Our customers are small motorcycle workshops, whose mechanics now kneel on the floor for most jobs.
We want to sell them a hydraulic motorcycle lift table that one person can load, raise and move.

1. Volume is 1,500 a year, at a works cost of at most 650 euros.
2. It lifts motorcycles of up to 450 kg with wheelbases of 1,400 to 1,700 mm. It grips front tyres 80 to 150 mm wide, so that the mechanic has both hands free to fix four straps.
3. The deck is at most 200 mm high for loading, rises to at least 680 mm and stays level within 1 degree.
4. For work it is held mechanically, not by oil, at 600 mm or more and at one height between 400 and 500 mm.
5. It works by foot, without mains or compressed air: at most 550 N on the pedal and 90 strokes for a full lift.
6. The foot also controls the descent, at no more than 0.15 m/s. Feet on the pedals stay outside the deck's path.
7. It bears 675 kg standing still without permanent set.
8. Floor space is 3.1 by 0.9 m over the full travel, with handles and pedals but without the ramp.
9. It weighs at most 175 kg. One person can roll it empty over smooth concrete, and it stands firm in use.
10. Our existing ramp drops into two 14 mm holes, 516 mm apart and 28 mm from the deck's rear edge.
11. The rear wheel can be taken out with the motorcycle on the table.
12. Floors are damp and oily.

The maker is a general metalworking firm that cuts, forms, machines, welds and paints. Foundries, forges, moulders, platers, heat treaters and the usual catalogue suppliers are within reach.

# The design

**Where the force peaks**

A low deck makes the start of the lift the hardest moment, because whatever raises it works at a flat angle. I therefore size the drive with the deck down and the lock with it up. Besides the 450 kg, the drive raises about 95 kg of deck and arms.

**Swinging arms or crossed ones**

A scissor lift rises straight, but needs rollers and tracks in both base and deck. Two equal pairs of arms need only eight plain pivots and also keep the deck level. They swing it 428 mm lengthwise, which the 3.1 m of floor allows, so the cost limit decides for them.

The arms are 750 mm between pivots and swing from 6.6 to 65 degrees. With 600 mm arms the deck would stop at 618 mm, short of the 680 asked. Lowered, the stack is 12 mm of floor clearance, a 97 mm rail, an 8 mm rest pad, a 40 mm deck tube and 3 mm of sheet: 160 mm.

**A ram lying in the base**

An upright jack has no room under a 160 mm deck. The ram lies almost flat between the rails, rocks on two trunnions and pushes a spindle in the heel of the rear arm. With the deck down, its line passes 81.5 mm above the rear pivot. The force is 545 kg × 9.81 × 745 / 81.5 = 49 kN.

On a 40 mm bore that is 39 MPa. A 32 mm bore would need 61 MPa. A 50 mm bore needs 25 MPa, but over half as much oil again, in a larger reservoir.

**Trading strokes for pedal force**

The ram travels 98 mm and takes 124 cm³. A 10 mm plunger with a 20.5 mm stroke moves 1.6 cm³, so a lift takes 77 full strokes. It needs 3.1 kN, and the pedal's 8.1 : 1 leverage makes that about 380 N, plus 20 N for the return spring. With friction I expect about 460 N.

A 12 mm plunger would need about 560 N before friction. An 8 mm one would need 120 strokes. The brief leaves only the middle size.

An overload valve opens at 46 MPa: 580 N of spring on a 4 mm seat. The cylinder then sees about 250 MPa at its thread root, under the yield of normalised C45, about 305.

Weight alone brings the deck down, which saves a second oil circuit. The short pedal draws a stem off its seat, and a groove that deepens along the stem's pilot meters the oil. A shoulder limits the opening to 2.5 mm. Under a heavy foot, a finger on the pedal stops against the pump shaft's boss. Both pedals splay outward, so that their foot plates clear the deck's edge by 34 and 18 mm. A toe guard stands 60 mm high along each plate's inner edge.

**A bar that no oil can move**

A ratchet would give more heights, but needs pawls and a release linkage. I use one loose bar through both front arm plates, with its ends resting on the rails. Two pairs of holes lock the deck at about 667 and 459 mm.

The upper height is the harder case: 545 kg × 9.81 × 459 / 64 = 38 kN, or 19 kN at each end. The rail's flat top begins about 50 mm from the arm plate's middle, so the 23 mm bar sees about 810 MPa. It is 42CrMo4, hardened right through to 45 HRC. Props stand under the flanges where it lands.

**Holding the front wheel**

Two L-shaped jaws with rubber pads close from 172 to 52 mm. One is fixed. The other rides on a square tube, which cannot turn in its guide, and is driven by an M16 × 2 screw. With its 2 mm pitch the thread holds its setting by friction. The price is 60 turns over the full range.

**Deck, rails and the ramp's holes**

The deck is one 3 mm sheet, 2,200 by 680 mm, on 25 × 40 mm tubes. Its tread is embossed in the same punching job as the holes, and stays plain under vise, wheel stop and bolts. The long edges are folded up and stand 18 mm above the deck. The long tubes end 7 mm short of the ramp's holes.

A loose panel under the rear wheel covers an 800 by 290 mm opening.

The rails are folded channels of 4.76 mm S355 with their flanges outward. That leaves flat inner faces for the pump seats and pivots, and top flanges for the rest pads and lock bar. Screw feet at the rails' front ends lift the castors off the floor; two larger wheels stay at the rear.

**What 1,500 a year pays for**

Laser, punch, brake and saw make nearly all the structure, without special dies. The pieces are welded in jigs and powder coated. S355 goes where the load is high, S235 elsewhere.

Casting patterns pay off for the wheels and the valve block. The block's trunnion wings reach 343 mm across, and cutting that from solid would waste most of the bar. It is cast in ductile iron with draft and machining stock, and its passages are drilled straight, from outer faces or from the cylinder's pocket. Cylinder, ram and plunger are turned and ground; ram and plunger are also chromed. The rubber pads are moulded.

Castors, balls, rings, clevises, clips and standard bolts are bought. Bolts and nuts are mostly zinc plated; hardened clips get zinc flake, because plating could embrittle them.

**Putting it together**

Base, arms, deck, vise parts and pedals are welded and coated first. The release shaft goes into the base and is pinned while the pump shaft's place is still free for an anvil. The pump shaft, wheels, castors and feet follow. The hydraulic unit is built on the bench, hung on its trunnion pins and linked to the levers. Then come the arms, the push bracket with its spindle, the deck, the lock bar, the vise, the panel and the pedals.

**Against the brief**

1. *Cost:* not costed. Plain pivots, lowering by weight and cutting without special dies serve it. The parts must be priced against the 650 euros before release.
2. *Motorcycle:* 450 kg is to be tested, including the panel under the rear wheel. Tyres: the jaws open from 52 to 172 mm, but their grip isn't shown. They pass about 100 mm ahead of a 640 mm wheel's axle, so brake discs over 200 mm across may meet them before the pads meet the tyre: the jaws must be shortened or moved forward. Whether they hold 450 kg upright during strapping must then be worked out. A 1,700 mm wheelbase fits, with the rear axle about 1,830 mm along the deck. Four strap loops are fitted.
3. *Heights:* met, 160 and 754 mm. Level: to be tested. Near the bottom, 0.9 mm of pivot play becomes 8 mm over 1,055 mm, or 0.4 degrees, and bolt clearances and welding errors add to it. One degree leaves 1.2 mm for them, so their tolerances must be worked out.
4. *Mechanical hold:* met in height, 667 and 459 mm; for its strength see 7. Above 667 mm only oil holds the deck, so it must be let down onto the bar.
5. *Pedal:* about 460 N and, with the rated load, about 80 strokes, both to be tested. Short strokes or leakage add to the count.
6. *Descent:* about 0.14 m/s, to be tested. Where it meters, the groove is only 0.17 mm deep, and 0.01 mm more would bring about 0.15 m/s: its tolerance has to be set first. Feet clear of the deck: to be tested. The foot plates stay outside its edge, but a broad boot on the release pedal, or one that points inward, could still reach under it. The toe guards stop it at least 18 mm short of the edge; their height of 60 mm is to be tried with work boots, and raised if a toe gets over.
7. *675 kg:* missed by my own estimate, and to be tested. The bar reaches about 1,140 MPa against a yield of about 1,300. I expect local yielding where the rails' flat tops begin and the bowed bar bears, with under 0.1 mm of set; read as no yield anywhere, this is missed. The bar must land on hardened seats, hollowed to its round and crowned lengthwise for its bow, their size still to be worked out. They must bear no further out than the flat tops do now: 7 mm more would bring the bar to 1,140 × 57 / 50 = 1,300 MPa, its yield. Two things are still missing from this sum and must go in before release: the notch at the clip's hole, which sees 32 / 50 of the bending, and uneven load, as an 80 mm tyre stands 51 mm off the middle. If they take the bar past its yield, it and its holes must be made larger.
8. *Floor space:* met, 2.73 by 0.81 m. Drawing out the lock bar briefly needs about 0.55 m more on the far side; whether that counts is to be asked of the buyer.
9. *Mass:* met, about 166 kg. Rolling: to be tested; the castors are small and have no brakes, so the screw feet are the brake. Standing firm: to be tested, and with a restriction. The lowered deck reaches 543 mm ahead of the feet, and the empty lift's centre of mass lies about 580 mm behind them, so it takes 166 × 580 / 543 = 177 kg on the nose to tip it. With the feet beside the castors the nose would reach 868 mm ahead, and about 50 kg would do. Nobody may stand there while the feet are screwed up: the lift then dips on its castors until the rails' front ends meet the floor, 12 mm down. The buyer has yet to agree to that rule.
10. *Ramp:* met, two 14 mm holes 516 mm apart and 28 mm from the rear edge.
11. *Rear wheel:* to be tested at the shortest wheelbase. The opening is centred for about 1,600 mm. At 1,400 mm the axle stands 200 mm behind its front edge, and a 640 mm tyre sinks 320 − √(320² − 200²) = 70 mm; a trial must show whether that frees the wheel. If not, the opening must be lengthened forward and the rib there moved. If the opening began 80 mm further back, the tyre would sink only about 23 mm, and the motorcycle would have to be raised on a stand.
12. *Damp and oil:* coated steel and nitrile rubber; to be tested. If the steel screw feet slide on oil, they need rubber soles.

The model that follows still lacks the bar's hardened seats, and I won't release it without them.

design.py (build123d, millimetres) builds the pieces and their assembly, and ends with product, the parts list, where each made piece names the folder of its shop programs. Part 1 of 3:

FILE: design.py
"""Hydraulic motorcycle lift table, 450 kg. The vise is at the front (x = 0); the pedals are on the near side (-y)."""
from math import acos, asin, atan2, cos, degrees, dist, hypot, radians, sin, tan

from build123d import *


THIN, PLATE, HEAVY, SLAB = 3.04, 4.76, 7.94, 12.7  # sheet gauges; a bend's inside radius is one thickness
EDGE = 0.5  # chamfer of turned edges
POINT = tan(radians(31))  # height of a drill's point for each mm of its radius
SIDES = (-1, 1)  # near, far
ON_FLOOR = (Align.CENTER, Align.CENTER, Align.MIN)
HANGING = (Align.CENTER, Align.CENTER, Align.MAX)


def polar(centre, length, angle):
    return (centre[0] + length * cos(radians(angle)), centre[1] + length * sin(radians(angle)))


def bearing(start, end):
    return degrees(atan2(end[1] - start[1], end[0] - start[0]))


def length_of(steps):
    return sum(step[1] for step in steps)


# Base; pairs are (x, z)
RAIL_X, RAIL_Y, RAIL_Z = 110, 219, 12  # front end, inner face, underside
RAIL_LENGTH, RAIL_DEPTH, RAIL_FLANGE = 1675, 97, 26
RAIL_OUT = RAIL_Y + PLATE
FRONT_PIVOT, REAR_PIVOT = (632, 42), (1687, 42)
TRUNNION, PUMP_AXIS, RELEASE_AXIS, AXLE = (1180, 68), (825, 82), (876, 82), (1745, 45)
PUMP_SHAFT_D, RELEASE_SHAFT_D, SHAFT_PLAY = 24, 20, 0.5
PIN_D, AXLE_SEAT_D = 22, 16
RAIL_HOLES = [(*FRONT_PIVOT, 13), (*REAR_PIVOT, 13), (*TRUNNION, PIN_D + 0.4), (*AXLE, AXLE_SEAT_D + 0.4)]
RAIL_BORES = [(*PUMP_AXIS, PUMP_SHAFT_D + SHAFT_PLAY), (*RELEASE_AXIS, RELEASE_SHAFT_D + SHAFT_PLAY)]
FRONT_PLATE, FRONT_PLATE_X, FLOOR_TOP = dict(type="rect", w=80, h=8), 480, 22  # a second plate and bar tie the rails at the feet
FRONT_BAR, FRONT_BAR_X = dict(type="rect", w=35, h=5), 495
REAR_TIE = dict(type="angle", w=40, h=40, wall=4)
OUTRIGGER_X, OUTRIGGER_Z, OUTRIGGER_LENGTH, OUTRIGGER_WIDTH = 514, 57, 138, 96
OUTRIGGER_TOP = OUTRIGGER_Z + PLATE
PROP = (OUTRIGGER_LENGTH - 2 * PLATE, RAIL_Z + RAIL_DEPTH - PLATE - OUTRIGGER_TOP)  # under the flange on which the lock bar lands
CASTOR_X, CASTOR_Y, CASTOR_HOLES, CASTOR_WHEEL_D, CASTOR_TRAIL = 547, 283, (28, 48), 45, 14
FOOT_X, FOOT_Y, FOOT_Z, FOOT_NUT_HEIGHT = 150, 290, 16, 13  # so far forward that a person on the deck's nose cannot tip the lift
FOOT_BRACKET_LENGTH = 60
SEAT_D, SEAT_LENGTH = 36, 46
SEAT_BLOCK, SEAT_BLOCK_HEIGHT = dict(type="rect", w=62, h=21), 77
WHEEL_D, WHEEL_WIDTH, WHEEL_BORE, WHEEL_RIM, WHEEL_WEB, WHEEL_HUB_D = 90, 30, 14, 7, 10, 26
WHEEL_HOLES, WHEEL_HOLE_D, WHEEL_HOLE_R, WHEEL_DRAFT, WHEEL_Y = 5, 14, 25.5, 3, 247.5

# Arms; (u, v) run along and across an arm from its lower pivot
ARM_LENGTH, ARM_ANGLE, TOP_ANGLE, ARM_Y, ARM_FOOT_R, ARM_TIP_R = 750, 62, 65, 178, 27, 24
ARM_IN, ARM_OUT = ARM_Y - HEAVY / 2, ARM_Y + HEAVY / 2
ARM_HEEL, ARM_SPINDLE, ARM_NOTCH, ARM_NOTCH_R = (47, 91), (77, 66), (507, -42), 30
LOCK_HOLES, LOCK_HOLE_D = [(101, -3), (157, -3)], 24  # they lock the deck at about 670 and 460 mm
LOCK_BAR, LOCK_BAR_LENGTH = dict(type="round", d=23), 530
LOCK_COLLAR_Y, LOCK_PIN_Y, LOCK_CLIP_Y = ARM_OUT + 0.5, 200, -196  # collar and clip keep both ends of the bar over the rails
ARM_TUBE, HEEL_TUBE = dict(type="tube", d=27, wall=5), dict(type="tube", d=42, wall=5)
LOWER_TUBES, UPPER_TUBE = [(38, 38), (49, 8)], (695, 0)  # front and rear
PIVOT_BLOCK, PIVOT_BLOCK_LENGTH = dict(type="rect", w=40, h=25), 88  # leads a pivot's moment into the lower tube
BRACE, BRACE_U, BRACE_SPAN = dict(type="rect", w=20, h=5), 370, 490
BRACE_MITRE, DIAGONAL_LENGTH = degrees(atan2(BRACE_SPAN, 2 * ARM_IN)), hypot(BRACE_SPAN, 2 * ARM_IN)
LOWER_BORE, UPPER_BORE, ARM_FLOAT = 25, 22, 2.5  # the float at each side takes up the scatter of the weldments
LOWER_BUSH_Y, UPPER_BUSH_Y, LUG_Y = ARM_IN - 0.5, ARM_IN - ARM_FLOAT, ARM_OUT + ARM_FLOAT

# Deck; its origin is the middle of the front edge, on the top face
DECK_LENGTH, DECK_WIDTH, DECK_KERB, DECK_LIP, LIP_WIDTH, KERB_START = 2200, 680, 21, 24, 644, 8
PIVOT_DROP, DECK_PIVOTS = 32, (280, 280 + REAR_PIVOT[0] - FRONT_PIVOT[0])
DECK_TUBE, DECK_RAIL_Y, DECK_RAIL_LENGTH = dict(type="box", w=25, h=40, wall=3, r=4.5), 234, 2150
DECK_RIB_LENGTH, LUG_REACH = 2 * DECK_RAIL_Y - DECK_TUBE["w"], 45
DECK_RIBS = (1110, DECK_PIVOTS[1] - LUG_REACH, 2145)
VISE_RIBS, VISE_BOLT_Y = (64, 146, DECK_PIVOTS[0] - LUG_REACH), (153, 283)  # the inner bolts of the vise pass through these ribs
SPINE, SPINE_LENGTH = dict(type="rect", w=50, h=8), DECK_RIBS[0] - VISE_RIBS[2] - DECK_TUBE["w"]  # under the wheels' track
REST_PAD, REST_PAD_LENGTH, REST_PADS = dict(type="rect", w=16, h=8), 30, (970, 2105)
WINDOW_X, WINDOW = 1730, (800, 290)
PANEL_X, PANEL, PANEL_SLOT_X, PANEL_SLOT = 1748, (874, 326), 2088, (100, 22)
PANEL_BAR, PANEL_BAR_LENGTH, PANEL_BAR_PITCH = dict(type="rect", w=20, h=8), 286, 128
TREAD_PITCH, TREAD_LENGTH, TREAD_WIDTH, TREAD_HEIGHT = 44, 26, 4, 1.2
U_BOLTS = [(x, s * 320) for x in (685, 1240) for s in SIDES]
U_BOLT_D, U_BOLT_SPAN, U_BOLT_RISE, U_BOLT_DROP, U_BOLT_THREAD = 8, 44, 19, 19, 29
RAMP_HOLES = [(2172, s * 258, 14) for s in SIDES]  # for the loading ramp
STOP_WIDTH, STOP_PATH = 190, [(63, PLATE / 2), (-55, PLATE / 2), polar((-55, PLATE / 2), 110, 116)]
STOP_BOLTS = [(25, s * 58) for s in SIDES]

JAW_TUBE, JAW_LENGTH, JAW_LEAN, JAW_X, JAW_Y, FIXED_JAW_Y = dict(type="box", w=30, h=60, wall=4, r=5.5), 320, 18, 88, 103, 113
JAW_MITRE, JAW_OUT = 45 - JAW_LEAN / 2, JAW_Y + JAW_TUBE["w"] / 2
PAD_X, PAD_CELL, PAD_CELLS, PAD_THICK, PAD_FLOOR, PAD_GROOVE = 171, (14, 17), (21, 3), 7, 3, 2
PAD_SCREWS = [(i * 9 * PAD_CELL[0], s * PAD_CELL[1]) for i in (-1, 0, 1) for s in SIDES]
JAW_FOOT_AT, JAW_FOOT, JAW_BOLTS = (180, 196), (160, 206), [(x, y) for y in VISE_BOLT_Y for x in VISE_RIBS[1:]]
POST_FOOT_AT, POST_FOOT, POST_BOLTS = (105, -218), (114, 162), [(x, -y) for y in VISE_BOLT_Y for x in VISE_RIBS[:2]]
POST, POST_Y = dict(type="box", w=30, h=50, wall=3, r=4.5), 243
GUIDE, GUIDE_X, GUIDE_START, GUIDE_LENGTH = dict(type="box", w=50, h=50, wall=4, r=6), 124, 127, 208  # tube with its inside seam removed
SLIDE, SLIDE_LENGTH = dict(type="box", w=40, h=40, wall=3, r=4.5), 181
VISE_NUT, VISE_NUT_LENGTH, VISE_PITCH = dict(type="rect", w=36, h=36, r=2), 16, 2  # smaller than the slide, so that its weld clears the guide
VISE_THREAD = 138  # the pads close from 172 to 52 mm
POST_LENGTH = GUIDE_X - GUIDE["h"] / 2 + JAW_TUBE["h"] / 2 / cos(radians(JAW_LEAN))
FLANGE_LENGTH, FLANGE_BOLTS = 92, [(i * 36, j * 18) for i in SIDES for j in SIDES]
NUT_PLATE = dict(type="rect", w=8, h=49)  # plug welded inside the jaw
CRANK_THROW, CRANK_WIDTH, CRANK_SET, CRANK_FLATS, CRANK_HUB_D = 95, 30, 17, 10, 14
CRANK_PATH = [(-CRANK_WIDTH / 2, 0), (23, 0), (48, CRANK_SET), (CRANK_THROW + CRANK_WIDTH / 2, CRANK_SET)]

# Hydraulic unit; x runs along the ram from the trunnions, and the ports are (y, z). It holds 0.25 l of jack oil,
BLOCK_LENGTH, BLOCK_WIDTH, BLOCK_HEIGHT, BLOCK_STOCK, BLOCK_DRAFT = 64, 88, 84, 2, 1.5
FACE, TOP = BLOCK_LENGTH / 2, BLOCK_HEIGHT / 2
WING_D, WING_END, WING_BORE_DEPTH, WING_BOLT_Y = 38, RAIL_Y - SEAT_LENGTH - 1.5, 62, 142
WING_WEB, WING_TIP, WING_RIB, WING_RIB_END = 28, 40, 8, 120
BARREL_PORT, INLET_PORT, RELEASE_PORT = (-15, -2), (-15, -28), (16, 2)  # plunger and stem lie within 4 degrees of their links
RELIEF_X, RETURN_Z, DRAIN_X, DRAIN_Z = -12.5, 27, -5, -26
RECESS_D, RECESS_X, POCKET_X, CYLINDER_D, CYLINDER_BORE = 80.4, 30, 12, 50, 40
RING, RING_D, SPOT_FACE = 1.5, 47, 1  # thickness of the flat seals; the cylinder's nylon ring; the seats that centre the copper rings
RING_SEAT, POCKET_RELIEF = (RING_D + 0.2, 3), (51, 3)  # diameter, width; the cylinder's spigot shuts the ring in its seat
CHECK_DEPTH, CHECK_SEAT_D, CHECK_BALL_D, CHECK_CHAMBER_D = 11, 3.5, 5, 6.8
INLET_X, OUTLET_X = -17, 7  # where the check springs abut
POPPET_SEAT_D, POPPET_TIP_D, RELIEF_DEPTH, RELIEF_SCREW = 4, 3, 30, (18, 12)
RELEASE_SEAT_D, RELEASE_SEAT_X, GLAND_X = 2.5, 8, -23
# A groove in the stem's pilot deepens toward the tip, so that the pedal meters the descent: at most 0.14 m/s with the rated load
PILOT_D, PILOT_LENGTH, METER_D, METER_LENGTH, METER_SLOPE = RELEASE_SEAT_D - 0.03, 5, 0.794, 4.4, 5
CHECK_SPRING = dict(wire=0.3, outer=4.8, active_coils=8, free_length=11)  # opens at 0.25 bar
VALVE_SPRING = dict(wire=2.7, outer=14, active_coils=4.5, free_length=28.2, fitted_length=25)  # 265 N; holds the release valve shut to 50 MPa
RELIEF_SPRING = dict(wire=3.2, outer=16, active_coils=3, free_length=25.4, fitted_length=22)  # 580 N; the overload valve lifts at 46 MPa
RETURN_SPRING = dict(wire=3, outer=20, active_coils=68, free_length=238)
BALL_LIFT = CHECK_BALL_D / 2 * cos(asin(CHECK_SEAT_D / CHECK_BALL_D))
BALL_X = CHECK_DEPTH + (CHECK_CHAMBER_D - CHECK_SEAT_D) / 2 * POINT - BALL_LIFT  # from the spring's abutment
CHECK_SPRING["fitted_length"] = BALL_X - CHECK_BALL_D / 2 * cos(asin((CHECK_SPRING["outer"] - 2 * CHECK_SPRING["wire"]) / CHECK_BALL_D))
RELIEF_TIP = TOP - RELIEF_DEPTH - (RELIEF_SCREW[0] - 1.5 - POPPET_SEAT_D) / 2 * POINT - (POPPET_SEAT_D - POPPET_TIP_D) / 2 / tan(radians(30))
STEM_TIP = RELEASE_SEAT_X + PILOT_LENGTH
RELEASE_DEPTH = FACE + RELEASE_SEAT_X - (14.5 - RELEASE_SEAT_D) / 2 * POINT
RESERVOIR, RESERVOIR_LENGTH, FILLER_X, FILLER_D = dict(type="tube", d=80, wall=3), 123, 120, 8
TOP_NUT_X, RAM_D, VENT_X = 142, 30, 139.5
PUMP_STROKE, PLUNGER_REST, PLUNGER_D, RELEASE_STROKE = 20.5, 0.5, 10, 2.5  # the release stem's shoulder stops on the gland
SPINDLE, SPINDLE_LENGTH, SPINDLE_BOSS_LENGTH = dict(type="round", d=22), 366, 24
PUSH_WIDTH, HINGE_TUBE = 2 * round(ARM_IN - SPINDLE_BOSS_LENGTH - 2), dict(type="tube", d=35, wall=6)
PUSH_RIB, PUSH_RIB_LENGTH = dict(type="rect", w=18, h=14, r=4), 172

# Pedals; each has its own frame, with x outward along the shaft and z along the pedal. The splay keeps the treads out of the deck's path
SHAFT_TAIL, SQUARE_Y, TAIL_PIN_Y, SQUARE_PLAY = 236, 251.5, 227.5, 0.2
PUMP_PEDAL = dict(d=25, wall=4, lead=35, bend=50, splay=5, reach=476, angle=164.5, socket=dict(type="box", w=25, h=25, wall=4, r=5), grip=50, square=18.5,
                  shaft=PUMP_SHAFT_D, hub=(34, 50), hub_x=1, pin=8, pin_x=38)
RELEASE_PEDAL = dict(d=18, wall=0, lead=20, bend=36, splay=16, reach=260, angle=2, socket=dict(type="box", w=20, h=20, wall=3, r=4), grip=34, square=15,
                     shaft=RELEASE_SHAFT_D, hub=(28, 36), hub_x=-30, pin=5, pin_x=-4)
PUMP_TREAD, RELEASE_TREAD, GUARD_HEIGHT = (100, 88), (84, 66), 60  # the guards keep toes out of the deck's path
PUMP_LEVER, PUMP_LEVER_ANGLE, RELEASE_LEVER, SPRING_EYE = 57, -86, 50, 22
PUMP_PIN_D, RELEASE_PIN_D = 10, 6
STOP_FINGER, STOP_HUB_R, STOP_TIP_R = 46, 16, 7  # on the release pedal; under a heavy foot it rises against the pump shaft's boss
OVERTRAVEL = 4  # of the release link before the finger stops it; takes up the linkage's play and the block's shift under load
SPRING_HOOK = (525, 36)

# Turned pieces: steps are (diameter, length, end chamfer) from z = 0 up, grooves (root diameter, z, width), threads (diameter, pitch, from, to).
SEAT_SOCKET = dict(outside=[(SEAT_D, SEAT_LENGTH)], inside=[(PIN_D, SEAT_LENGTH)])
PUMP_BOSS = dict(outside=[(34, 26)], inside=[(PUMP_SHAFT_D + SHAFT_PLAY, 26)])
RELEASE_BOSS = dict(outside=[(30, 14)], inside=[(RELEASE_SHAFT_D + SHAFT_PLAY, 14)])
STUB_AXLE = dict(outside=[(AXLE_SEAT_D, 4.5), (26, 23.5), (WHEEL_BORE - 0.1, 35)], grooves=[(12, 58.5, 1.4)])
FOOT_SCREW = dict(outside=[(26, 11), (16, 108, 1.5)], grooves=[(13, 11, 4)], threads=[(16, 2, 15, 119)])
TOMMY_Z, TOMMY_D, TOMMY_LENGTH = 110, 6, 45
LOWER_BUSH = dict(outside=[(LOWER_BORE - 0.4, RAIL_Y - LOWER_BUSH_Y)], inside=[(12.5, RAIL_Y - LOWER_BUSH_Y)])
UPPER_BUSH = dict(outside=[(UPPER_BORE - 0.3, LUG_Y - UPPER_BUSH_Y)], inside=[(12.5, LUG_Y - UPPER_BUSH_Y)])
PIVOT_BOSS = dict(outside=[(38, 11)], inside=[(LOWER_BORE - 0.2, 11)])  # seats a lower bush on the rail
SPINDLE_BOSS = dict(outside=[(36, SPINDLE_BOSS_LENGTH)], inside=[(SPINDLE["d"] + 0.3, SPINDLE_BOSS_LENGTH)])
LOCK_COLLAR = dict(outside=[(30, 28)], inside=[(LOCK_BAR["d"] + 0.5, 28)])
CRANK_BOSS = dict(outside=[(32, 12)], inside=[(15, 12)])
VISE_SCREW = dict(outside=[(16, VISE_THREAD + 4, 1.5), (24, 6), (14.8, 17.4), (CRANK_HUB_D, 4.6), (10, 16, 1.2)], inside=[(8, 12), (6.8, 4)],
                  grooves=[(13, VISE_THREAD, 4), (7.8, VISE_THREAD + 32, 2)], taps=[(8, 1.25, 0, 12)],
                  threads=[(16, VISE_PITCH, 0, VISE_THREAD), (10, 1.5, VISE_THREAD + 34, VISE_THREAD + 48)])
GRIP = dict(outside=[(19, 66, 1.5)], inside=[(8.5, 57), (14, 9)])
TRUNNION_PIN = dict(outside=[(PIN_D - 0.3, 131, 1.5)], inside=[(8, 14), (6.8, 4)], taps=[(8, 1.25, 0, 14)])  # tapped for a puller
TRUNNION_PIN_Y = WING_END - WING_BORE_DEPTH + 2 + length_of(TRUNNION_PIN["outside"])
DIMPLE_D, DIMPLE_DEPTH = 7, 2.5  # the wing bolt's tip stands in it and keeps the trunnion pin in
CYLINDER = dict(outside=[(RING_D, 3, 0.2), (CYLINDER_D, 141, 1.5)], inside=[(CYLINDER_BORE, 70, 0.2), (CYLINDER_BORE, 70, 1), (42, 4, 0.2)],
                threads=[(CYLINDER_D, 1.5, 3, 19), (CYLINDER_D, 1.5, 127.5, 144)])
CYLINDER_SLOT = (6.35, 3)  # width, depth; four, for the socket that seats the cylinder on its ring
TOP_NUT = dict(outside=[(73.7, 14), (80, 8, 1.5), (56, 12, 2)], inside=[(CYLINDER_D, 18), (RAM_D + 0.1, 16)],
               bore_grooves=[(51, 14, 4), (34, 25, 3.4)], bore_threads=[(CYLINDER_D, 1.5, 0, 14)])
SPANNER_HOLES = [(s * 22, 0) for s in SIDES]
RAM = dict(outside=[(CYLINDER_BORE - 0.08, 11.5), (38, 20.5), (RAM_D - 0.06, 125, 1.5), (17.9, 30, 1)], grooves=[(35, 3, 5.4)])
RAM_SOCKET, SOCKET_BOLT_X = dict(outside=[(38, 60, 1.5)], inside=[(18, 33)]), 17
BARREL = dict(hex=24, outside=[(18, 11, 1.2), (28, 10, 2), (22, 43), (18, 10, 1.1), (15.8, 4.5, 0.2)], inside=[(12, 25), (PLUNGER_D, 50.5, 0.1), (12.5, 3, 0.3)],
              grooves=[(15.8, 8.5, 2.5), (15.8, 64, 2.5)], threads=[(18, 1.5, 0, 8.5), (18, 1.5, 66.5, 74)])
BARREL_NUT = dict(hex=24, outside=[(28, 18)], inside=[(18, 11), (16.5, 3), (PLUNGER_D + 0.1, 4, 0.1)], taps=[(18, 1.5, 0, 11)])
PLUNGER = dict(outside=[(11.5, 3, 0.2), (PLUNGER_D - 0.04, 78.5, 0.1), (PLUNGER_D - 0.04, 15, 1)], threads=[(10, 1.5, 81.5, 96.5)])
GLAND = dict(hex=22, outside=[(16, 9.5, 1.2), (26, 10)], inside=[(6.5, 10, 0.2), (6.03, 9.5, 0.2)], grooves=[(13.8, 7, 2.5)], bore_grooves=[(8.4, 14, 2)], threads=[(16, 1.5, 0, 7)])
POPPET = dict(tip=POPPET_TIP_D, outside=[(6, 4.5), (15, 2, 0.3), (9, 6)])
STEM = dict(outside=[(PILOT_D, PILOT_LENGTH, 0.2), (6, 3.5, (6 - PILOT_D) / 2), (13, 2.5), (8, VALVE_SPRING["fitted_length"] - RELEASE_STROKE, 0.2), (5.95, 40.5, 0.8)],
            threads=[(6, 1, 65, 74)])


def contour(steps, side=1, tip=None):
    """(radius, z) along stepped diameters, with the outer corners chamfered; side is -1 for a bore."""
    points, z = [], 0
    for k, (d, length, *edge) in enumerate(steps):
        r, c = d / 2, (edge or [EDGE])[0]
        low, high = (not 0 <= j < len(steps) or (d - steps[j][0]) * side > 2 * c - 0.01 for j in (k - 1, k + 1))
        points += [(r - side * c, z), (r, z + c)] if low else [(r, z)]
        z += length
        points += [(r, z - c), (r - side * c, z)] if high else [(r, z)]
    if tip:
        points[:2] = [(tip / 2, 0), (steps[0][0] / 2, (steps[0][0] - tip) / 2 / tan(radians(30)))]
    return [point for before, point in zip([(0, -1)] + points, points) if dist(before, point) > 0.01]


def turned(sizes):
    """A piece revolved about z; a blind hole ends in the drill's point."""
    length = length_of(sizes["outside"])
    with BuildPart() as piece:
        with BuildSketch(Plane.XZ):
            Polygon((0, 0), *contour(sizes["outside"], tip=sizes.get("tip")), (0, length), align=None)
            if "inside" in sizes:
                bore, depth = contour(sizes["inside"], -1), length_of(sizes["inside"])
                r = sizes["inside"][-1][0] / 2
                end = [(r, depth), (0, depth + r * POINT)] if depth < length else bore[-2:] + [(0, depth)]
                Polygon((0, 0), *bore[:-2], *end, align=None, mode=Mode.SUBTRACT)
            for d, z, width in sizes.get("grooves", []):
                with Locations((d / 2, z)):
                    Rectangle(d, width, align=Align.MIN, mode=Mode.SUBTRACT)
            for d, z, width in sizes.get("bore_grooves", []):
                with Locations((0, z)):
                    Rectangle(d / 2, width, align=Align.MIN, mode=Mode.SUBTRACT)
        revolve(axis=Axis.Z)
        if "hex" in sizes:
            with BuildSketch():
                RegularPolygon(sizes["hex"] / 2, 6, major_radius=False)
            extrude(amount=length, mode=Mode.INTERSECT)
    return piece.part

def section(kind):
    with BuildSketch() as sketch:
        wall, r = kind.get("wall"), kind.get("r")
        if "d" in kind:
            Circle(kind["d"] / 2)
            if wall:
                Circle(kind["d"] / 2 - wall, mode=Mode.SUBTRACT)
        elif kind["type"] == "angle":
            Rectangle(kind["w"], wall, align=Align.MIN)
            Rectangle(wall, kind["h"], align=Align.MIN)
        else:
            RectangleRounded(kind["w"], kind["h"], r) if r else Rectangle(kind["w"], kind["h"])
            if wall:
                RectangleRounded(kind["w"] - 2 * wall, kind["h"] - 2 * wall, r - wall, mode=Mode.SUBTRACT)
    return sketch.sketch


def sawn(kind, length, mitre=0, bevel=0):
    """A length of stock about its middle, along x; a mitre slants both ends, a bevel the first."""
    with BuildPart() as piece:
        with BuildSketch(Plane.YZ):
            add(section(kind))
        extrude(amount=length / 2 + 50, both=True)
        split(bisect_by=Plane((-length / 2, 0, 0), z_dir=(1, -tan(radians(mitre)), -tan(radians(bevel)))))
        split(bisect_by=Plane((length / 2, 0, 0), z_dir=(-1, tan(radians(mitre)), 0)))
    return piece.part


def drilled(blank, holes):
    """Holes as a jig lists them: at, along, d, depth, tap and tap_depth if threaded, and flat for a spot face."""
    with BuildPart() as piece:
        add(blank)
        for hole in holes:
            r, depth = hole["d"] / 2, hole["depth"]
            with Locations(Plane(hole["at"], z_dir=hole["along"]).location):
                Cylinder(r, depth, align=ON_FLOOR, mode=Mode.SUBTRACT)
                if "tap" in hole:
                    Cylinder(hole["tap"] / 2, hole["tap_depth"], align=ON_FLOOR, mode=Mode.SUBTRACT)
                if "flat" not in hole:
                    with Locations((0, 0, depth)):
                        Cone(r, 0, r * POINT, align=ON_FLOOR, mode=Mode.SUBTRACT)
    return piece.part

def cross_hole(station, across, d, along=(0, 0, -1)):
    """Right through a bar that is so thick across, at a point of its axis."""
    return dict(at=tuple(Vector(station) - Vector(along) * across / 2), along=along, d=d, depth=across + 1)


def tapped(at, along, size, pitch, depth, tap_depth):
    return dict(at=at, along=along, d=round(size - pitch + 0.01, 1), depth=depth, tap=size, pitch=pitch, tap_depth=tap_depth)


def plate(thickness, corners=(), discs=(), holes=(), r=0):
    """A flat piece about its middle plane: a polygon, wrapped round discs (x, y, radius) if it has any, with holes (x, y, d)."""
    with BuildPart() as piece:
        with BuildSketch() as sketch:
            if discs:
                for x, y, radius in discs:
                    with Locations((x, y)):
                        Circle(radius)
            if corners:
                Polygon(*corners, align=None)
            if r:
                fillet(sketch.vertices(), r)
            for x, y, d in holes:
                with Locations((x, y)):
                    Circle(d / 2, mode=Mode.SUBTRACT)
        extrude(amount=thickness / 2, both=True)
    return piece.part


def oblong(length, width):
    return [(-length / 2, -width / 2), (length / 2, -width / 2), (length / 2, width / 2), (-length / 2, width / 2)]


def folded(path, thickness):
    """The section of bent sheet along its middle line."""
    with BuildSketch() as sketch:
        with BuildLine():
            FilletPolyline(*path, radius=1.5 * thickness)
        trace(line_width=thickness)
    return sketch.sketch


def treads(length, width, centre=(0, 0), clear=()):
    """(x, y, angle) of the ribs in a field, off the plain patches (x, y, length, width)."""
    step, reach = TREAD_PITCH / 2, 15
    columns, rows = (int((size / 2 - reach) / step) for size in (length, width))
    ribs = [(centre[0] + i * step, centre[1] + j * step, 45 - 90 * (i % 2))
            for i in range(-columns, columns + 1) for j in range(-rows, rows + 1) if (i + j) % 2 == 0]
    return [(x, y, a) for x, y, a in ribs if all(abs(x - u) > l / 2 + reach or abs(y - v) > w / 2 + reach for u, v, l, w in clear)]


def embossed(blank, ribs):
    """Raises the ribs on the top face of a sheet, with matching hollows in its underside."""
    with BuildPart() as rib:
        with BuildSketch():
            Rectangle(TREAD_LENGTH + 2 * TREAD_HEIGHT, TREAD_WIDTH + 2 * TREAD_HEIGHT)
        extrude(amount=TREAD_HEIGHT, taper=45)
    root, *flanks = rib.faces().sort_by(Axis.Z)
    *skin, first, second = blank.faces().sort_by(SortBy.AREA)
    for face in (first, second):
        places = [Location((x, y, face.center().Z), angle) for x, y, angle in ribs]
        skin.append(Face(face.outer_wire(), face.inner_wires() + [place * root.outer_wire() for place in places]))
        skin += [place * flank for place in places for flank in flanks]
    return Solid(Shell(skin))


def tube(outer, inner, length):
    with BuildPart() as piece:
        with BuildSketch():
            Circle(outer / 2)
            Circle(inner / 2, mode=Mode.SUBTRACT)
        extrude(amount=length)
    return piece.part


# ---------------------------------------------------------------- base
def rail_path(side):
    tip, web = side * RAIL_FLANGE, side * PLATE / 2
    return [(tip, PLATE / 2), (web, PLATE / 2), (web, RAIL_DEPTH - PLATE / 2), (tip, RAIL_DEPTH - PLATE / 2)]


def rail(side):
    with BuildPart() as piece:
        with BuildSketch(Plane.YZ):
            add(folded(rail_path(side), PLATE))
        extrude(amount=RAIL_LENGTH)
        with BuildSketch(Plane.XZ):
            for x, z, d in RAIL_HOLES + RAIL_BORES:
                with Locations((x - RAIL_X, z - RAIL_Z)):
                    Circle(d / 2)
        extrude(amount=2 * PLATE, both=True, mode=Mode.SUBTRACT)
    return piece.part


def make_near_rail():
    return rail(-1)


def make_far_rail():
    return rail(1)


def make_front_plate():
    return sawn(FRONT_PLATE, 2 * RAIL_Y)


def make_front_bar():
    return sawn(FRONT_BAR, 2 * RAIL_Y)


def make_front_gusset():
    return plate(HEAVY, [(0, 0), (30, 0), (30, 3), (3, 36), (0, 36)])


def make_spring_tab():
    return plate(PLATE, [(-22, 0), (10, 0), (10, 18), (-10, 18)], holes=[(0, 9, 7)])


def make_rear_tie():
    return sawn(REAR_TIE, 2 * RAIL_Y)


def make_outrigger():
    middle = RAIL_OUT + OUTRIGGER_WIDTH / 2
    holes = [(CASTOR_X - OUTRIGGER_X + x, CASTOR_Y - middle + y, 6.6) for x, y in oblong(*CASTOR_HOLES)]
    return plate(PLATE, oblong(OUTRIGGER_LENGTH, OUTRIGGER_WIDTH), holes=holes)


def make_foot_bracket():
    return plate(PLATE, oblong(FOOT_BRACKET_LENGTH, OUTRIGGER_WIDTH), holes=[(0, FOOT_Y - RAIL_OUT - OUTRIGGER_WIDTH / 2, 17)])


def make_outrigger_gusset():
    return plate(PLATE, [(0, 0), (OUTRIGGER_WIDTH - 2, 0), (OUTRIGGER_WIDTH - 2, 2), (4, 37), (0, 37)])


def make_flange_prop():
    return plate(SLAB, oblong(*PROP))


def make_seat_socket():
    return turned(SEAT_SOCKET)


def make_seat_stiffener():
    return plate(HEAVY, [(0, 0), (172, 0), (172, 3), (140, 30), (0, 30)])


def make_seat_gusset():
    return plate(PLATE, [(0, 0), (32, 0), (32, 2), (4, 18), (0, 18)])


def make_pivot_boss():
    return turned(PIVOT_BOSS)


SEAT_BLOCK_HOLE = [dict(at=(RAIL_Z + RAIL_DEPTH / 2 - TRUNNION[1], 0, SEAT_BLOCK["h"] / 2), along=(0, 0, -1), d=PIN_D, depth=SEAT_BLOCK["h"] + 1)]


def make_seat_block():
    return drilled(sawn(SEAT_BLOCK, SEAT_BLOCK_HEIGHT), SEAT_BLOCK_HOLE)


def make_pump_boss():
    return turned(PUMP_BOSS)


def make_release_boss():
    return turned(RELEASE_BOSS)


def make_stub_axle():
    return turned(STUB_AXLE)


def wheel_blank(d=WHEEL_D, width=WHEEL_WIDTH, draft=0):
    """Rim, web and hub, alike on both sides of z = 0."""
    with BuildPart() as piece:
        with BuildSketch(Plane.XZ) as sketch:
            slope, rim = (width - WHEEL_WEB) / 2 * tan(radians(WHEEL_DRAFT)), WHEEL_D / 2 - WHEEL_RIM
            lean = (WHEEL_WIDTH - WHEEL_WEB) / 2 * tan(radians(WHEEL_DRAFT))
            Polygon((0, 0), (d / 2, 0), (d / 2 - width / 2 * tan(radians(draft)), width / 2), (rim - lean + slope, width / 2), (rim - lean, WHEEL_WEB / 2),
                    (WHEEL_HUB_D / 2 + lean, WHEEL_WEB / 2), (WHEEL_HUB_D / 2 + lean - slope, width / 2), (0, width / 2), align=None)
            fillet(sketch.vertices().group_by(Axis.Y)[1], 3)
        revolve(axis=Axis.Z)
        mirror(about=Plane.XY)
    return piece.part


def make_wheel():
    with BuildPart() as piece:
        add(wheel_blank())
        chamfer(piece.edges().filter_by(GeomType.CIRCLE).group_by(SortBy.RADIUS)[-1], 1)
        Hole(WHEEL_BORE / 2)
        with PolarLocations(WHEEL_HOLE_R, WHEEL_HOLES):
            Hole(WHEEL_HOLE_D / 2)
    return piece.part


TOMMY_HOLE = [dict(at=(8, 0, TOMMY_Z), along=(-1, 0, 0), d=TOMMY_D, depth=17)]


def make_foot_screw():
    return drilled(turned(FOOT_SCREW), TOMMY_HOLE)


# ---------------------------------------------------------------- arms
def tangent(point, centre, r, turn):
    """Where a line from a point touches a circle."""
    return polar(centre, r, bearing(centre, point) + turn * (90 - degrees(asin(r / dist(point, centre)))))


ARM_SHOULDER = tangent(ARM_HEEL, (ARM_LENGTH, 0), ARM_TIP_R, -1)


def arm_plate(holes):
    chin = -90 + degrees(asin((ARM_FOOT_R - ARM_TIP_R) / ARM_LENGTH))
    corners = [polar((0, 0), ARM_FOOT_R, chin), polar((ARM_LENGTH, 0), ARM_TIP_R, chin), ARM_SHOULDER, ARM_HEEL, tangent(ARM_HEEL, (0, 0), ARM_FOOT_R, 1)]
    pivots = [(0, 0, LOWER_BORE + 0.1), (ARM_LENGTH, 0, UPPER_BORE + 0.1)]
    return plate(HEAVY, corners, [(0, 0, ARM_FOOT_R), (ARM_LENGTH, 0, ARM_TIP_R)], pivots + holes)


def make_front_arm_plate():
    return arm_plate([(*hole, LOCK_HOLE_D) for hole in LOCK_HOLES])


def make_rear_arm_plate():
    """The notch clears the pump's seat when the deck is down."""
    return arm_plate([(*ARM_SPINDLE, SPINDLE["d"] + 0.3), (*ARM_NOTCH, 2 * ARM_NOTCH_R)])


def make_arm_tube():
    return sawn(ARM_TUBE, 2 * ARM_IN)


def make_heel_tube():
    return sawn(HEEL_TUBE, 2 * ARM_IN)


def make_cross_brace():
    return sawn(BRACE, 2 * ARM_IN)


def make_diagonal():
    return sawn(BRACE, DIAGONAL_LENGTH, mitre=-BRACE_MITRE)


PIVOT_HOLE_X = (PIVOT_BLOCK["w"] - PIVOT_BLOCK_LENGTH) / 2
PIVOT_HOLE = [dict(at=(PIVOT_HOLE_X, 0, PIVOT_BLOCK["h"] / 2), along=(0, 0, -1), d=LOWER_BORE, depth=PIVOT_BLOCK["h"] + 1)]


def make_pivot_block():
    return drilled(sawn(PIVOT_BLOCK, PIVOT_BLOCK_LENGTH), PIVOT_HOLE)


def make_lower_bush():
    return turned(LOWER_BUSH)


def make_upper_bush():
    return turned(UPPER_BUSH)


GREASE_HOLE = [dict(at=(0, SPINDLE_BOSS["outside"][0][0] / 2, SPINDLE_BOSS_LENGTH / 2), along=(0, -1, 0), d=3, depth=9)]


def make_spindle_boss():
    return drilled(turned(SPINDLE_BOSS), GREASE_HOLE)


LOCK_BAR_HOLES = [cross_hole((y, 0, 0), LOCK_BAR["d"], d) for y, d in ((LOCK_CLIP_Y, 3.3), (LOCK_PIN_Y, 4))]
LOCK_COLLAR_HOLE = [cross_hole((0, 0, LOCK_PIN_Y - LOCK_COLLAR_Y), LOCK_COLLAR["outside"][0][0], 4, (1, 0, 0))]


def make_lock_bar():
    return drilled(sawn(LOCK_BAR, LOCK_BAR_LENGTH), LOCK_BAR_HOLES)


def make_lock_collar():
    return drilled(turned(LOCK_COLLAR), LOCK_COLLAR_HOLE)


# ---------------------------------------------------------------- deck
KERB_Y, LIP_X = (DECK_WIDTH - THIN) / 2, THIN / 2
KERB_PATH = [(-KERB_Y, DECK_KERB - THIN), (-KERB_Y, -THIN / 2), (KERB_Y, -THIN / 2), (KERB_Y, DECK_KERB - THIN)]
LIP_PATH = [(LIP_X, -DECK_LIP), (LIP_X, -THIN / 2), (DECK_LENGTH - LIP_X, -THIN / 2), (DECK_LENGTH - LIP_X, -DECK_LIP)]
RIB_BOLTS, FOOT_BOLTS = JAW_BOLTS[:2] + POST_BOLTS[:2], JAW_BOLTS[2:] + POST_BOLTS[2:]
DECK_BOLTS = STOP_BOLTS + FOOT_BOLTS + RIB_BOLTS
U_BOLT_LEGS = [(x + s * U_BOLT_SPAN / 2, y) for x, y in U_BOLTS for s in SIDES]
DECK_HOLES = [(*at, 11) for at in DECK_BOLTS] + [(*at, 9) for at in U_BOLT_LEGS] + RAMP_HOLES
DECK_TREADS = treads(DECK_LENGTH - 30, DECK_WIDTH - 30, (DECK_LENGTH / 2, 0), [
    (PANEL_X, 0, *PANEL), (*JAW_FOOT_AT, *JAW_FOOT), (*POST_FOOT_AT, *POST_FOOT), (0, 0, 2 * STOP_PATH[0][0], STOP_WIDTH),
    *[(x, y, d + 6, d + 6) for x, y, d in DECK_HOLES]])
PANEL_TREADS = treads(*PANEL, clear=[(PANEL_SLOT_X - PANEL_X, 0, PANEL_SLOT[1] + 6, PANEL_SLOT[0] + 6)])


def make_deck_plate():
    with BuildPart() as piece:
        with BuildSketch(Plane.YZ.offset(KERB_START)):
            add(folded(KERB_PATH, THIN))
        extrude(amount=DECK_LENGTH - 2 * KERB_START)
        with BuildSketch(Plane.XZ):
            add(folded(LIP_PATH, THIN))
        extrude(amount=LIP_WIDTH / 2, both=True)
        with BuildSketch():
            with Locations((WINDOW_X, 0)):
                Rectangle(*WINDOW)
            for x, y, d in DECK_HOLES:
                with Locations((x, y)):
                    Circle(d / 2)
        extrude(amount=-THIN, mode=Mode.SUBTRACT)
    return embossed(piece.part, DECK_TREADS)


def make_deck_rail():
    return sawn(DECK_TUBE, DECK_RAIL_LENGTH)


def make_deck_rib():
    return sawn(DECK_TUBE, DECK_RIB_LENGTH)


VISE_RIB_HOLES = [dict(at=(s * VISE_BOLT_Y[0], 0, DECK_TUBE["h"] / 2), along=(0, 0, -1), d=11, depth=DECK_TUBE["h"] + 1) for s in SIDES]


def make_vise_rib():
    return drilled(make_deck_rib(), VISE_RIB_HOLES)


def make_spine():
    return sawn(SPINE, SPINE_LENGTH)


def make_window_bar():
    return sawn(PANEL_BAR, WINDOW[0])


def make_lug():
    top, front = PIVOT_DROP - THIN, DECK_TUBE["w"] / 2 - LUG_REACH
    return plate(HEAVY, [(front, top), (front, -11), (-14, -25), (14, -25), (LUG_REACH, top)], holes=[(0, 0, 12.5)])


def make_rest_pad():
    return sawn(REST_PAD, REST_PAD_LENGTH)


def make_panel():
    with BuildPart() as piece:
        with BuildSketch():
            Rectangle(*PANEL)
            with Locations((PANEL_SLOT_X - PANEL_X, 0)):
                SlotOverall(*PANEL_SLOT, rotation=90, mode=Mode.SUBTRACT)
        extrude(amount=THIN)
    return embossed(piece.part, PANEL_TREADS)


def make_panel_bar():
    return sawn(PANEL_BAR, PANEL_BAR_LENGTH)


def make_wheel_stop():
    with BuildPart() as piece:
        with BuildSketch(Plane.XZ):
            add(folded(STOP_PATH, PLATE))
        extrude(amount=STOP_WIDTH / 2, both=True)
        with Locations(*[(x, y, PLATE) for x, y in STOP_BOLTS]):
            Hole(5.5)
    return piece.part


def bent(path, d, wall=0):
    with BuildPart() as piece:
        with BuildSketch(Plane(path @ 0, z_dir=path % 0)):
            add(section(dict(d=d, wall=wall)))
        sweep(path=path)
    return piece.part


def make_u_bolt():
    r = U_BOLT_SPAN / 2
    with BuildLine(Plane.XZ) as path:
        Line((-r, -U_BOLT_DROP), (-r, U_BOLT_RISE))
        ThreePointArc((-r, U_BOLT_RISE), (0, U_BOLT_RISE + r), (r, U_BOLT_RISE))
        Line((r, U_BOLT_RISE), (r, -U_BOLT_DROP))
    return bent(path.wire(), U_BOLT_D)


# ---------------------------------------------------------------- vise
def on_wall(x, side, z):
    return dict(at=(x - JAW_LENGTH / 2, side * JAW_TUBE["w"] / 2, z), along=(0, -side, 0))


LEFT_JAW_HOLES, RIGHT_JAW_HOLES = ([tapped(**on_wall(PAD_X + x, side, z), size=4, pitch=0.7, depth=9, tap_depth=7) for x, z in PAD_SCREWS] for side in SIDES)
DRIVEN_JAW_HOLES = LEFT_JAW_HOLES + [dict(on_wall(GUIDE_X + x, 1, z), d=d, depth=5) for x, z, d in [(0, 0, 12), *[(*at, 6.6) for at in FLANGE_BOLTS]]]
NUT_PLATE_HOLES = [tapped((x, NUT_PLATE["w"] / 2, z), (0, -1, 0), 6, 1, NUT_PLATE["w"] + 5, NUT_PLATE["w"] + 3) for x, z in FLANGE_BOLTS]


def make_left_jaw_tube():
    return drilled(sawn(JAW_TUBE, JAW_LENGTH, bevel=JAW_MITRE), LEFT_JAW_HOLES)


def make_right_jaw_tube():
    return drilled(sawn(JAW_TUBE, JAW_LENGTH, bevel=JAW_MITRE), RIGHT_JAW_HOLES)


def make_driven_jaw_tube():
    return drilled(sawn(JAW_TUBE, JAW_LENGTH, bevel=JAW_MITRE), DRIVEN_JAW_HOLES)


def make_nut_plate():
    return drilled(sawn(NUT_PLATE, FLANGE_LENGTH), NUT_PLATE_HOLES)


def make_jaw_pad():
    with BuildPart() as piece:
        with BuildSketch():
            RectangleRounded(PAD_CELL[0] * PAD_CELLS[0], PAD_CELL[1] * PAD_CELLS[1], 2)
        extrude(amount=PAD_THICK - PAD_GROOVE, taper=1)
        with BuildSketch(Plane.XY.offset(PAD_THICK - PAD_GROOVE)):
            with GridLocations(*PAD_CELL, *PAD_CELLS):
                Rectangle(PAD_CELL[0] - 1.5, PAD_CELL[1] - 1.5)
        extrude(amount=PAD_GROOVE, taper=5)
        with Locations(*[(x, y, PAD_THICK) for x, y in PAD_SCREWS]):
            CounterBoreHole(2.2, 4.3, PAD_THICK - PAD_FLOOR)
    return piece.part


def foot_plate(at, size, bolts):
    return plate(HEAVY, oblong(*size), holes=[(x - at[0], y - at[1], 11) for x, y in bolts], r=4)


def make_jaw_foot():
    return foot_plate(JAW_FOOT_AT, JAW_FOOT, JAW_BOLTS)


def make_post_foot():
    return foot_plate(POST_FOOT_AT, POST_FOOT, POST_BOLTS)


def make_post():
    return sawn(POST, POST_LENGTH, bevel=-JAW_LEAN)


def make_guide():
    return sawn(GUIDE, GUIDE_LENGTH)


def make_guide_cap():
    return plate(PLATE, oblong(GUIDE["w"], GUIDE["h"]), holes=[(0, 0, 15.2)], r=GUIDE["r"])

def make_crank_boss():
    return turned(CRANK_BOSS)


def make_slide():
    return sawn(SLIDE, SLIDE_LENGTH)


def make_jaw_flange():
    return plate(HEAVY, oblong(FLANGE_LENGTH, JAW_TUBE["h"]), holes=[(0, 0, 28)] + [(*at, 6.6) for at in FLANGE_BOLTS], r=3)


VISE_NUT_HOLE = [tapped((VISE_NUT_LENGTH / 2, 0, 0), (-1, 0, 0), 16, VISE_PITCH, VISE_NUT_LENGTH + 8, VISE_NUT_LENGTH + 4)]


def make_vise_nut():
    return drilled(sawn(VISE_NUT, VISE_NUT_LENGTH), VISE_NUT_HOLE)


CRANK_SEAT = length_of(VISE_SCREW["outside"][:3])

def make_vise_screw():
    with BuildPart() as piece:
        add(turned(VISE_SCREW))
        with Locations(*[(0, s * (CRANK_FLATS / 2 + 2), CRANK_SEAT) for s in SIDES]):
            Box(2 * CRANK_HUB_D, 4, PLATE, align=ON_FLOOR, mode=Mode.SUBTRACT)
    return piece.part


def crank_outline(stretch=0):
    """Seen along the screw; the flat blank is longer by stretch."""
    with BuildSketch() as sketch:
        SlotCenterPoint(((CRANK_THROW + stretch) / 2, 0), (0, 0), CRANK_WIDTH)
        with BuildSketch(mode=Mode.SUBTRACT):
            Circle(CRANK_HUB_D / 2 + 0.1)
            Rectangle(CRANK_WIDTH, CRANK_FLATS + 0.2, mode=Mode.INTERSECT)
        with Locations((CRANK_THROW + stretch, 0)):
            Circle(4.2, mode=Mode.SUBTRACT)
    return sketch.sketch


def make_crank():
    with BuildPart() as piece:
        with BuildSketch(Plane.XZ):
            add(folded(CRANK_PATH, PLATE))
        extrude(amount=CRANK_WIDTH, both=True)
        extrude(crank_outline(), amount=2 * CRANK_SET, both=True, mode=Mode.INTERSECT)
    return piece.part


def make_grip():
    return turned(GRIP)


# ---------------------------------------------------------------- hydraulic unit
REARWARD, FORWARD, UP, DOWN = (1, 0, 0), (-1, 0, 0), (0, 0, 1), (0, 0, -1)
BARREL_MOUTH, INLET_MOUTH, RELEASE_MOUTH = ((-FACE, *port) for port in (BARREL_PORT, INLET_PORT, RELEASE_PORT))
RELIEF_MOUTH = (RELIEF_X, BARREL_PORT[0], TOP)
# Each passage starts on an outer face or in the cylinder's pocket. The four valve seats are coined with their balls and cones
BLOCK_PASSAGES = [
    tapped(BARREL_MOUTH, REARWARD, 18, 1.5, 14, 11.5),  # pump barrel
    dict(at=BARREL_MOUTH, along=REARWARD, d=22.5, depth=SPOT_FACE, flat=True),  # its copper ring
    dict(at=BARREL_MOUTH, along=REARWARD, d=12, depth=21.5),  # gallery between inlet, outlet and overload valve
    dict(at=BARREL_MOUTH, along=REARWARD, d=CHECK_SEAT_D, depth=29),  # outlet seat
    tapped((POCKET_X, *BARREL_PORT), FORWARD, 8, 1.25, POCKET_X - OUTLET_X + CHECK_DEPTH, 7.5),  # outlet ball
    dict(at=(RECESS_X, *INLET_PORT), along=FORWARD, d=5, depth=30.5),  # from the reservoir
    tapped(INLET_MOUTH, REARWARD, 8, 1.25, FACE + INLET_X + CHECK_DEPTH, 17),  # inlet ball
    dict(at=INLET_MOUTH, along=REARWARD, d=CHECK_SEAT_D, depth=32),  # inlet seat
    tapped((RELIEF_X, INLET_PORT[0], -TOP), UP, 6, 1, 36, 9),  # inlet ball to gallery, plugged
    tapped(RELIEF_MOUTH, DOWN, RELIEF_SCREW[0], 1.5, RELIEF_DEPTH, 11),  # overload valve
    dict(at=RELIEF_MOUTH, along=DOWN, d=POPPET_SEAT_D, depth=38.5),  # overload seat
    dict(at=(RECESS_X, BARREL_PORT[0], RETURN_Z), along=FORWARD, d=5, depth=37),  # overload valve to reservoir
    tapped(RELEASE_MOUTH, REARWARD, 16, 1.5, RELEASE_DEPTH, 12),  # release valve
    dict(at=RELEASE_MOUTH, along=REARWARD, d=20.5, depth=SPOT_FACE, flat=True),  # its copper ring
    dict(at=(POCKET_X, *RELEASE_PORT), along=FORWARD, d=RELEASE_SEAT_D, depth=4.5, reamed=True),  # release seat, which guides the pilot
    tapped((DRAIN_X, RELEASE_PORT[0], -TOP), UP, 6, 1, 38, 9),  # down from the release valve, plugged
    dict(at=(RECESS_X, RELEASE_PORT[0], DRAIN_Z), along=FORWARD, d=5, depth=RECESS_X - DRAIN_X),  # and on to the reservoir
]
WING_HOLES = [hole for s in SIDES for hole in (dict(at=(0, s * WING_END, 0), along=(0, -s, 0), d=PIN_D, depth=WING_BORE_DEPTH),
                                               tapped((0, s * WING_BOLT_Y, WING_D / 2), DOWN, 6, 1, 14, 11))]


def block_casting():
    """Block and wings in one, parted at x = 0, with stock on the block's front, rear, top and bottom."""
    root = BLOCK_WIDTH / 2 - 1
    with BuildPart() as piece:
        with BuildSketch(Plane.YZ):
            Rectangle(2 * RAIL_Y, WING_WEB)
        extrude(amount=FACE, both=True, taper=BLOCK_DRAFT)
        with BuildSketch():
            Polygon((FACE, -root), (FACE, root), (WING_TIP / 2, WING_END), (-WING_TIP / 2, WING_END), (-FACE, root), (-FACE, -root),
                    (-WING_TIP / 2, -WING_END), (WING_TIP / 2, -WING_END), align=None)
        extrude(amount=WING_WEB, both=True, mode=Mode.INTERSECT)
        Cylinder(WING_D / 2, 2 * WING_END, rotation=(90, 0, 0))
        with BuildSketch(Plane.YZ):
            Polygon((WING_RIB_END, 0), (WING_RIB_END, WING_D / 2 + 3), (root, TOP - 2), (-root, TOP - 2), (-WING_RIB_END, WING_D / 2 + 3), (-WING_RIB_END, 0), align=None)
        extrude(amount=WING_RIB / 2, both=True, taper=2 * BLOCK_DRAFT)
        with BuildSketch(Plane.YZ):
            Rectangle(BLOCK_WIDTH, BLOCK_HEIGHT + 3 * BLOCK_STOCK)
        extrude(amount=FACE + BLOCK_STOCK, both=True, taper=BLOCK_DRAFT)
        with BuildSketch(Plane.YZ):
            Rectangle(2 * WING_END - 0.2, 2 * BLOCK_HEIGHT)
        extrude(amount=BLOCK_LENGTH, both=True, taper=BLOCK_DRAFT, mode=Mode.INTERSECT)
        fillet(piece.edges().filter_by(lambda edge: edge.is_interior), 2)
    return piece.part


def make_valve_block():
    with BuildPart() as piece:
        add(block_casting())
        Box(BLOCK_LENGTH, 2 * RAIL_Y, BLOCK_HEIGHT, mode=Mode.INTERSECT)
        shoulder = POCKET_X + RING_SEAT[1]
        for x, d, depth in ((RECESS_X, RECESS_D, FACE), (shoulder, CYLINDER_D, FACE), (shoulder, *POCKET_RELIEF), (POCKET_X, *RING_SEAT)):
            with BuildSketch(Plane.YZ.offset(x)):
                Circle(d / 2)
            extrude(amount=depth, mode=Mode.SUBTRACT)
    return drilled(piece.part, BLOCK_PASSAGES + WING_HOLES)


PIN_R = TRUNNION_PIN["outside"][0][0] / 2
DIMPLE = [dict(at=(PIN_R, 0, TRUNNION_PIN_Y - WING_BOLT_Y), along=FORWARD, d=DIMPLE_D, depth=DIMPLE_DEPTH)]
WING_BOLT_TIP = PIN_R - DIMPLE_DEPTH - (DIMPLE_D - 6) / 2 * POINT


def make_trunnion_pin():
    return drilled(turned(TRUNNION_PIN), DIMPLE)


CYLINDER_X = POCKET_X + RING
VENT_HOLE = [dict(at=(CYLINDER_D / 2, 0, VENT_X - CYLINDER_X), along=FORWARD, d=2, depth=7)]  # the piston's thin tail leaves it open to the top


def make_cylinder():
    with BuildPart() as piece:
        add(turned(CYLINDER))
        with Locations(*[Location((0, 0, length_of(CYLINDER["outside"])), angle) for angle in (0, 90)]):
            Box(2 * CYLINDER_D, *CYLINDER_SLOT, align=HANGING, mode=Mode.SUBTRACT)
    return drilled(piece.part, VENT_HOLE)


RESERVOIR_X = RECESS_X + RING + RESERVOIR_LENGTH / 2
FILLER_HOLE = [dict(at=(FILLER_X - RESERVOIR_X, 0, RESERVOIR["d"] / 2), along=DOWN, d=FILLER_D, depth=6)]


def make_reservoir():
    return drilled(sawn(RESERVOIR, RESERVOIR_LENGTH), FILLER_HOLE)


TOP_NUT_HOLES = [dict(at=(*at, length_of(TOP_NUT["outside"])), along=DOWN, d=5, depth=5) for at in SPANNER_HOLES]


def make_top_nut():
    return drilled(turned(TOP_NUT), TOP_NUT_HOLES)


def make_ram():
    return turned(RAM)


def make_barrel():
    return turned(BARREL)


def make_barrel_nut():
    return turned(BARREL_NUT)


def make_plunger():
    return turned(PLUNGER)


def make_gland():
    return turned(GLAND)


def make_poppet():
    return turned(POPPET)


def make_stem():
    with BuildPart() as piece:
        add(turned(STEM))
        with Locations(Location(((PILOT_D + METER_D) / 2, 0, METER_LENGTH), (0, METER_SLOPE, 0))):
            Cylinder(METER_D / 2, PILOT_LENGTH, align=HANGING, mode=Mode.SUBTRACT)
    return piece.part


def coil(spring):
    return tube(spring["outer"], spring["outer"] - 2 * spring["wire"], spring["fitted_length"])


def make_check_spring():
    return coil(CHECK_SPRING)


def make_valve_spring():
    return coil(VALVE_SPRING)


def make_relief_spring():
    return coil(RELIEF_SPRING)


CAP_D, CAP_HEIGHT, CAP_WALL = 20.3, 7, 1.3  # it grips the overload screw's thread, 0.3 tight


def make_relief_cap():
    with BuildPart() as piece:
        with BuildSketch():
            Circle(CAP_D / 2)
        extrude(amount=CAP_HEIGHT, taper=1)
        fillet(piece.edges().group_by(Axis.Z)[-1], 1.5)
        with BuildSketch():
            Circle(CAP_D / 2 - CAP_WALL)
        extrude(amount=CAP_HEIGHT - CAP_WALL, taper=0.5, mode=Mode.SUBTRACT)
        fillet(piece.edges(Select.LAST).group_by(Axis.Z)[-1], 0.5)
    return piece.part


def make_filler_plug():
    r, wall = FILLER_D / 2 + 0.5, RESERVOIR["wall"] + 0.4
    with BuildPart() as piece:
        with BuildSketch(Plane.XZ):
            Polygon((0, -7), (3, -7), (r + 0.6, -wall - 0.6), (r, -wall), (r, 0), (6.5, 0), (6.3, 2), (5, 3), (0, 3), align=None)
        revolve(axis=Axis.Z)
    return piece.part


SOCKET_HOLE = [tapped((-RAM_SOCKET["outside"][0][0] / 2, 0, SOCKET_BOLT_X), REARWARD, 8, 1.25, 17, 14)]


def make_ram_socket():
    return drilled(turned(RAM_SOCKET), SOCKET_HOLE)


def make_push_plate():
    nose, tail = RAM_SOCKET["outside"][0][0] / 2, PUSH_WIDTH / 2 - 12
    return plate(HEAVY, [(0, -nose), (PUSH_LENGTH - 8, -tail), (PUSH_LENGTH, -tail), (PUSH_LENGTH, tail), (PUSH_LENGTH - 8, tail), (0, nose)])


def make_push_rib():
    return sawn(PUSH_RIB, PUSH_RIB_LENGTH)


HINGE_HOLE, SPINDLE_HOLE = ([cross_hole((0, 0, 0), bar["d"], 9)] for bar in (HINGE_TUBE, SPINDLE))  # for the bolt that keeps the spindle in


def make_hinge_tube():
    return drilled(sawn(HINGE_TUBE, PUSH_WIDTH), HINGE_HOLE)


def make_spindle():
    return drilled(sawn(SPINDLE, SPINDLE_LENGTH), SPINDLE_HOLE)


# ---------------------------------------------------------------- pedals
def shaft_length(pedal):
    return SHAFT_TAIL + SQUARE_Y + pedal["grip"] - 4


def shaft_holes(pedal):
    """For the cross pins behind the far rail, through the pedal's socket and through the lever's hub."""
    middle = shaft_length(pedal) / 2 - SHAFT_TAIL
    return [cross_hole((-TAIL_PIN_Y - middle, 0, 0), pedal["shaft"], 5), cross_hole((SQUARE_Y + pedal["grip"] / 2 - middle, 0, 0), pedal["square"], 5),
            cross_hole((pedal["pin_x"] - middle, 0, 0), pedal["shaft"], pedal["pin"], (0, -1, 0))]
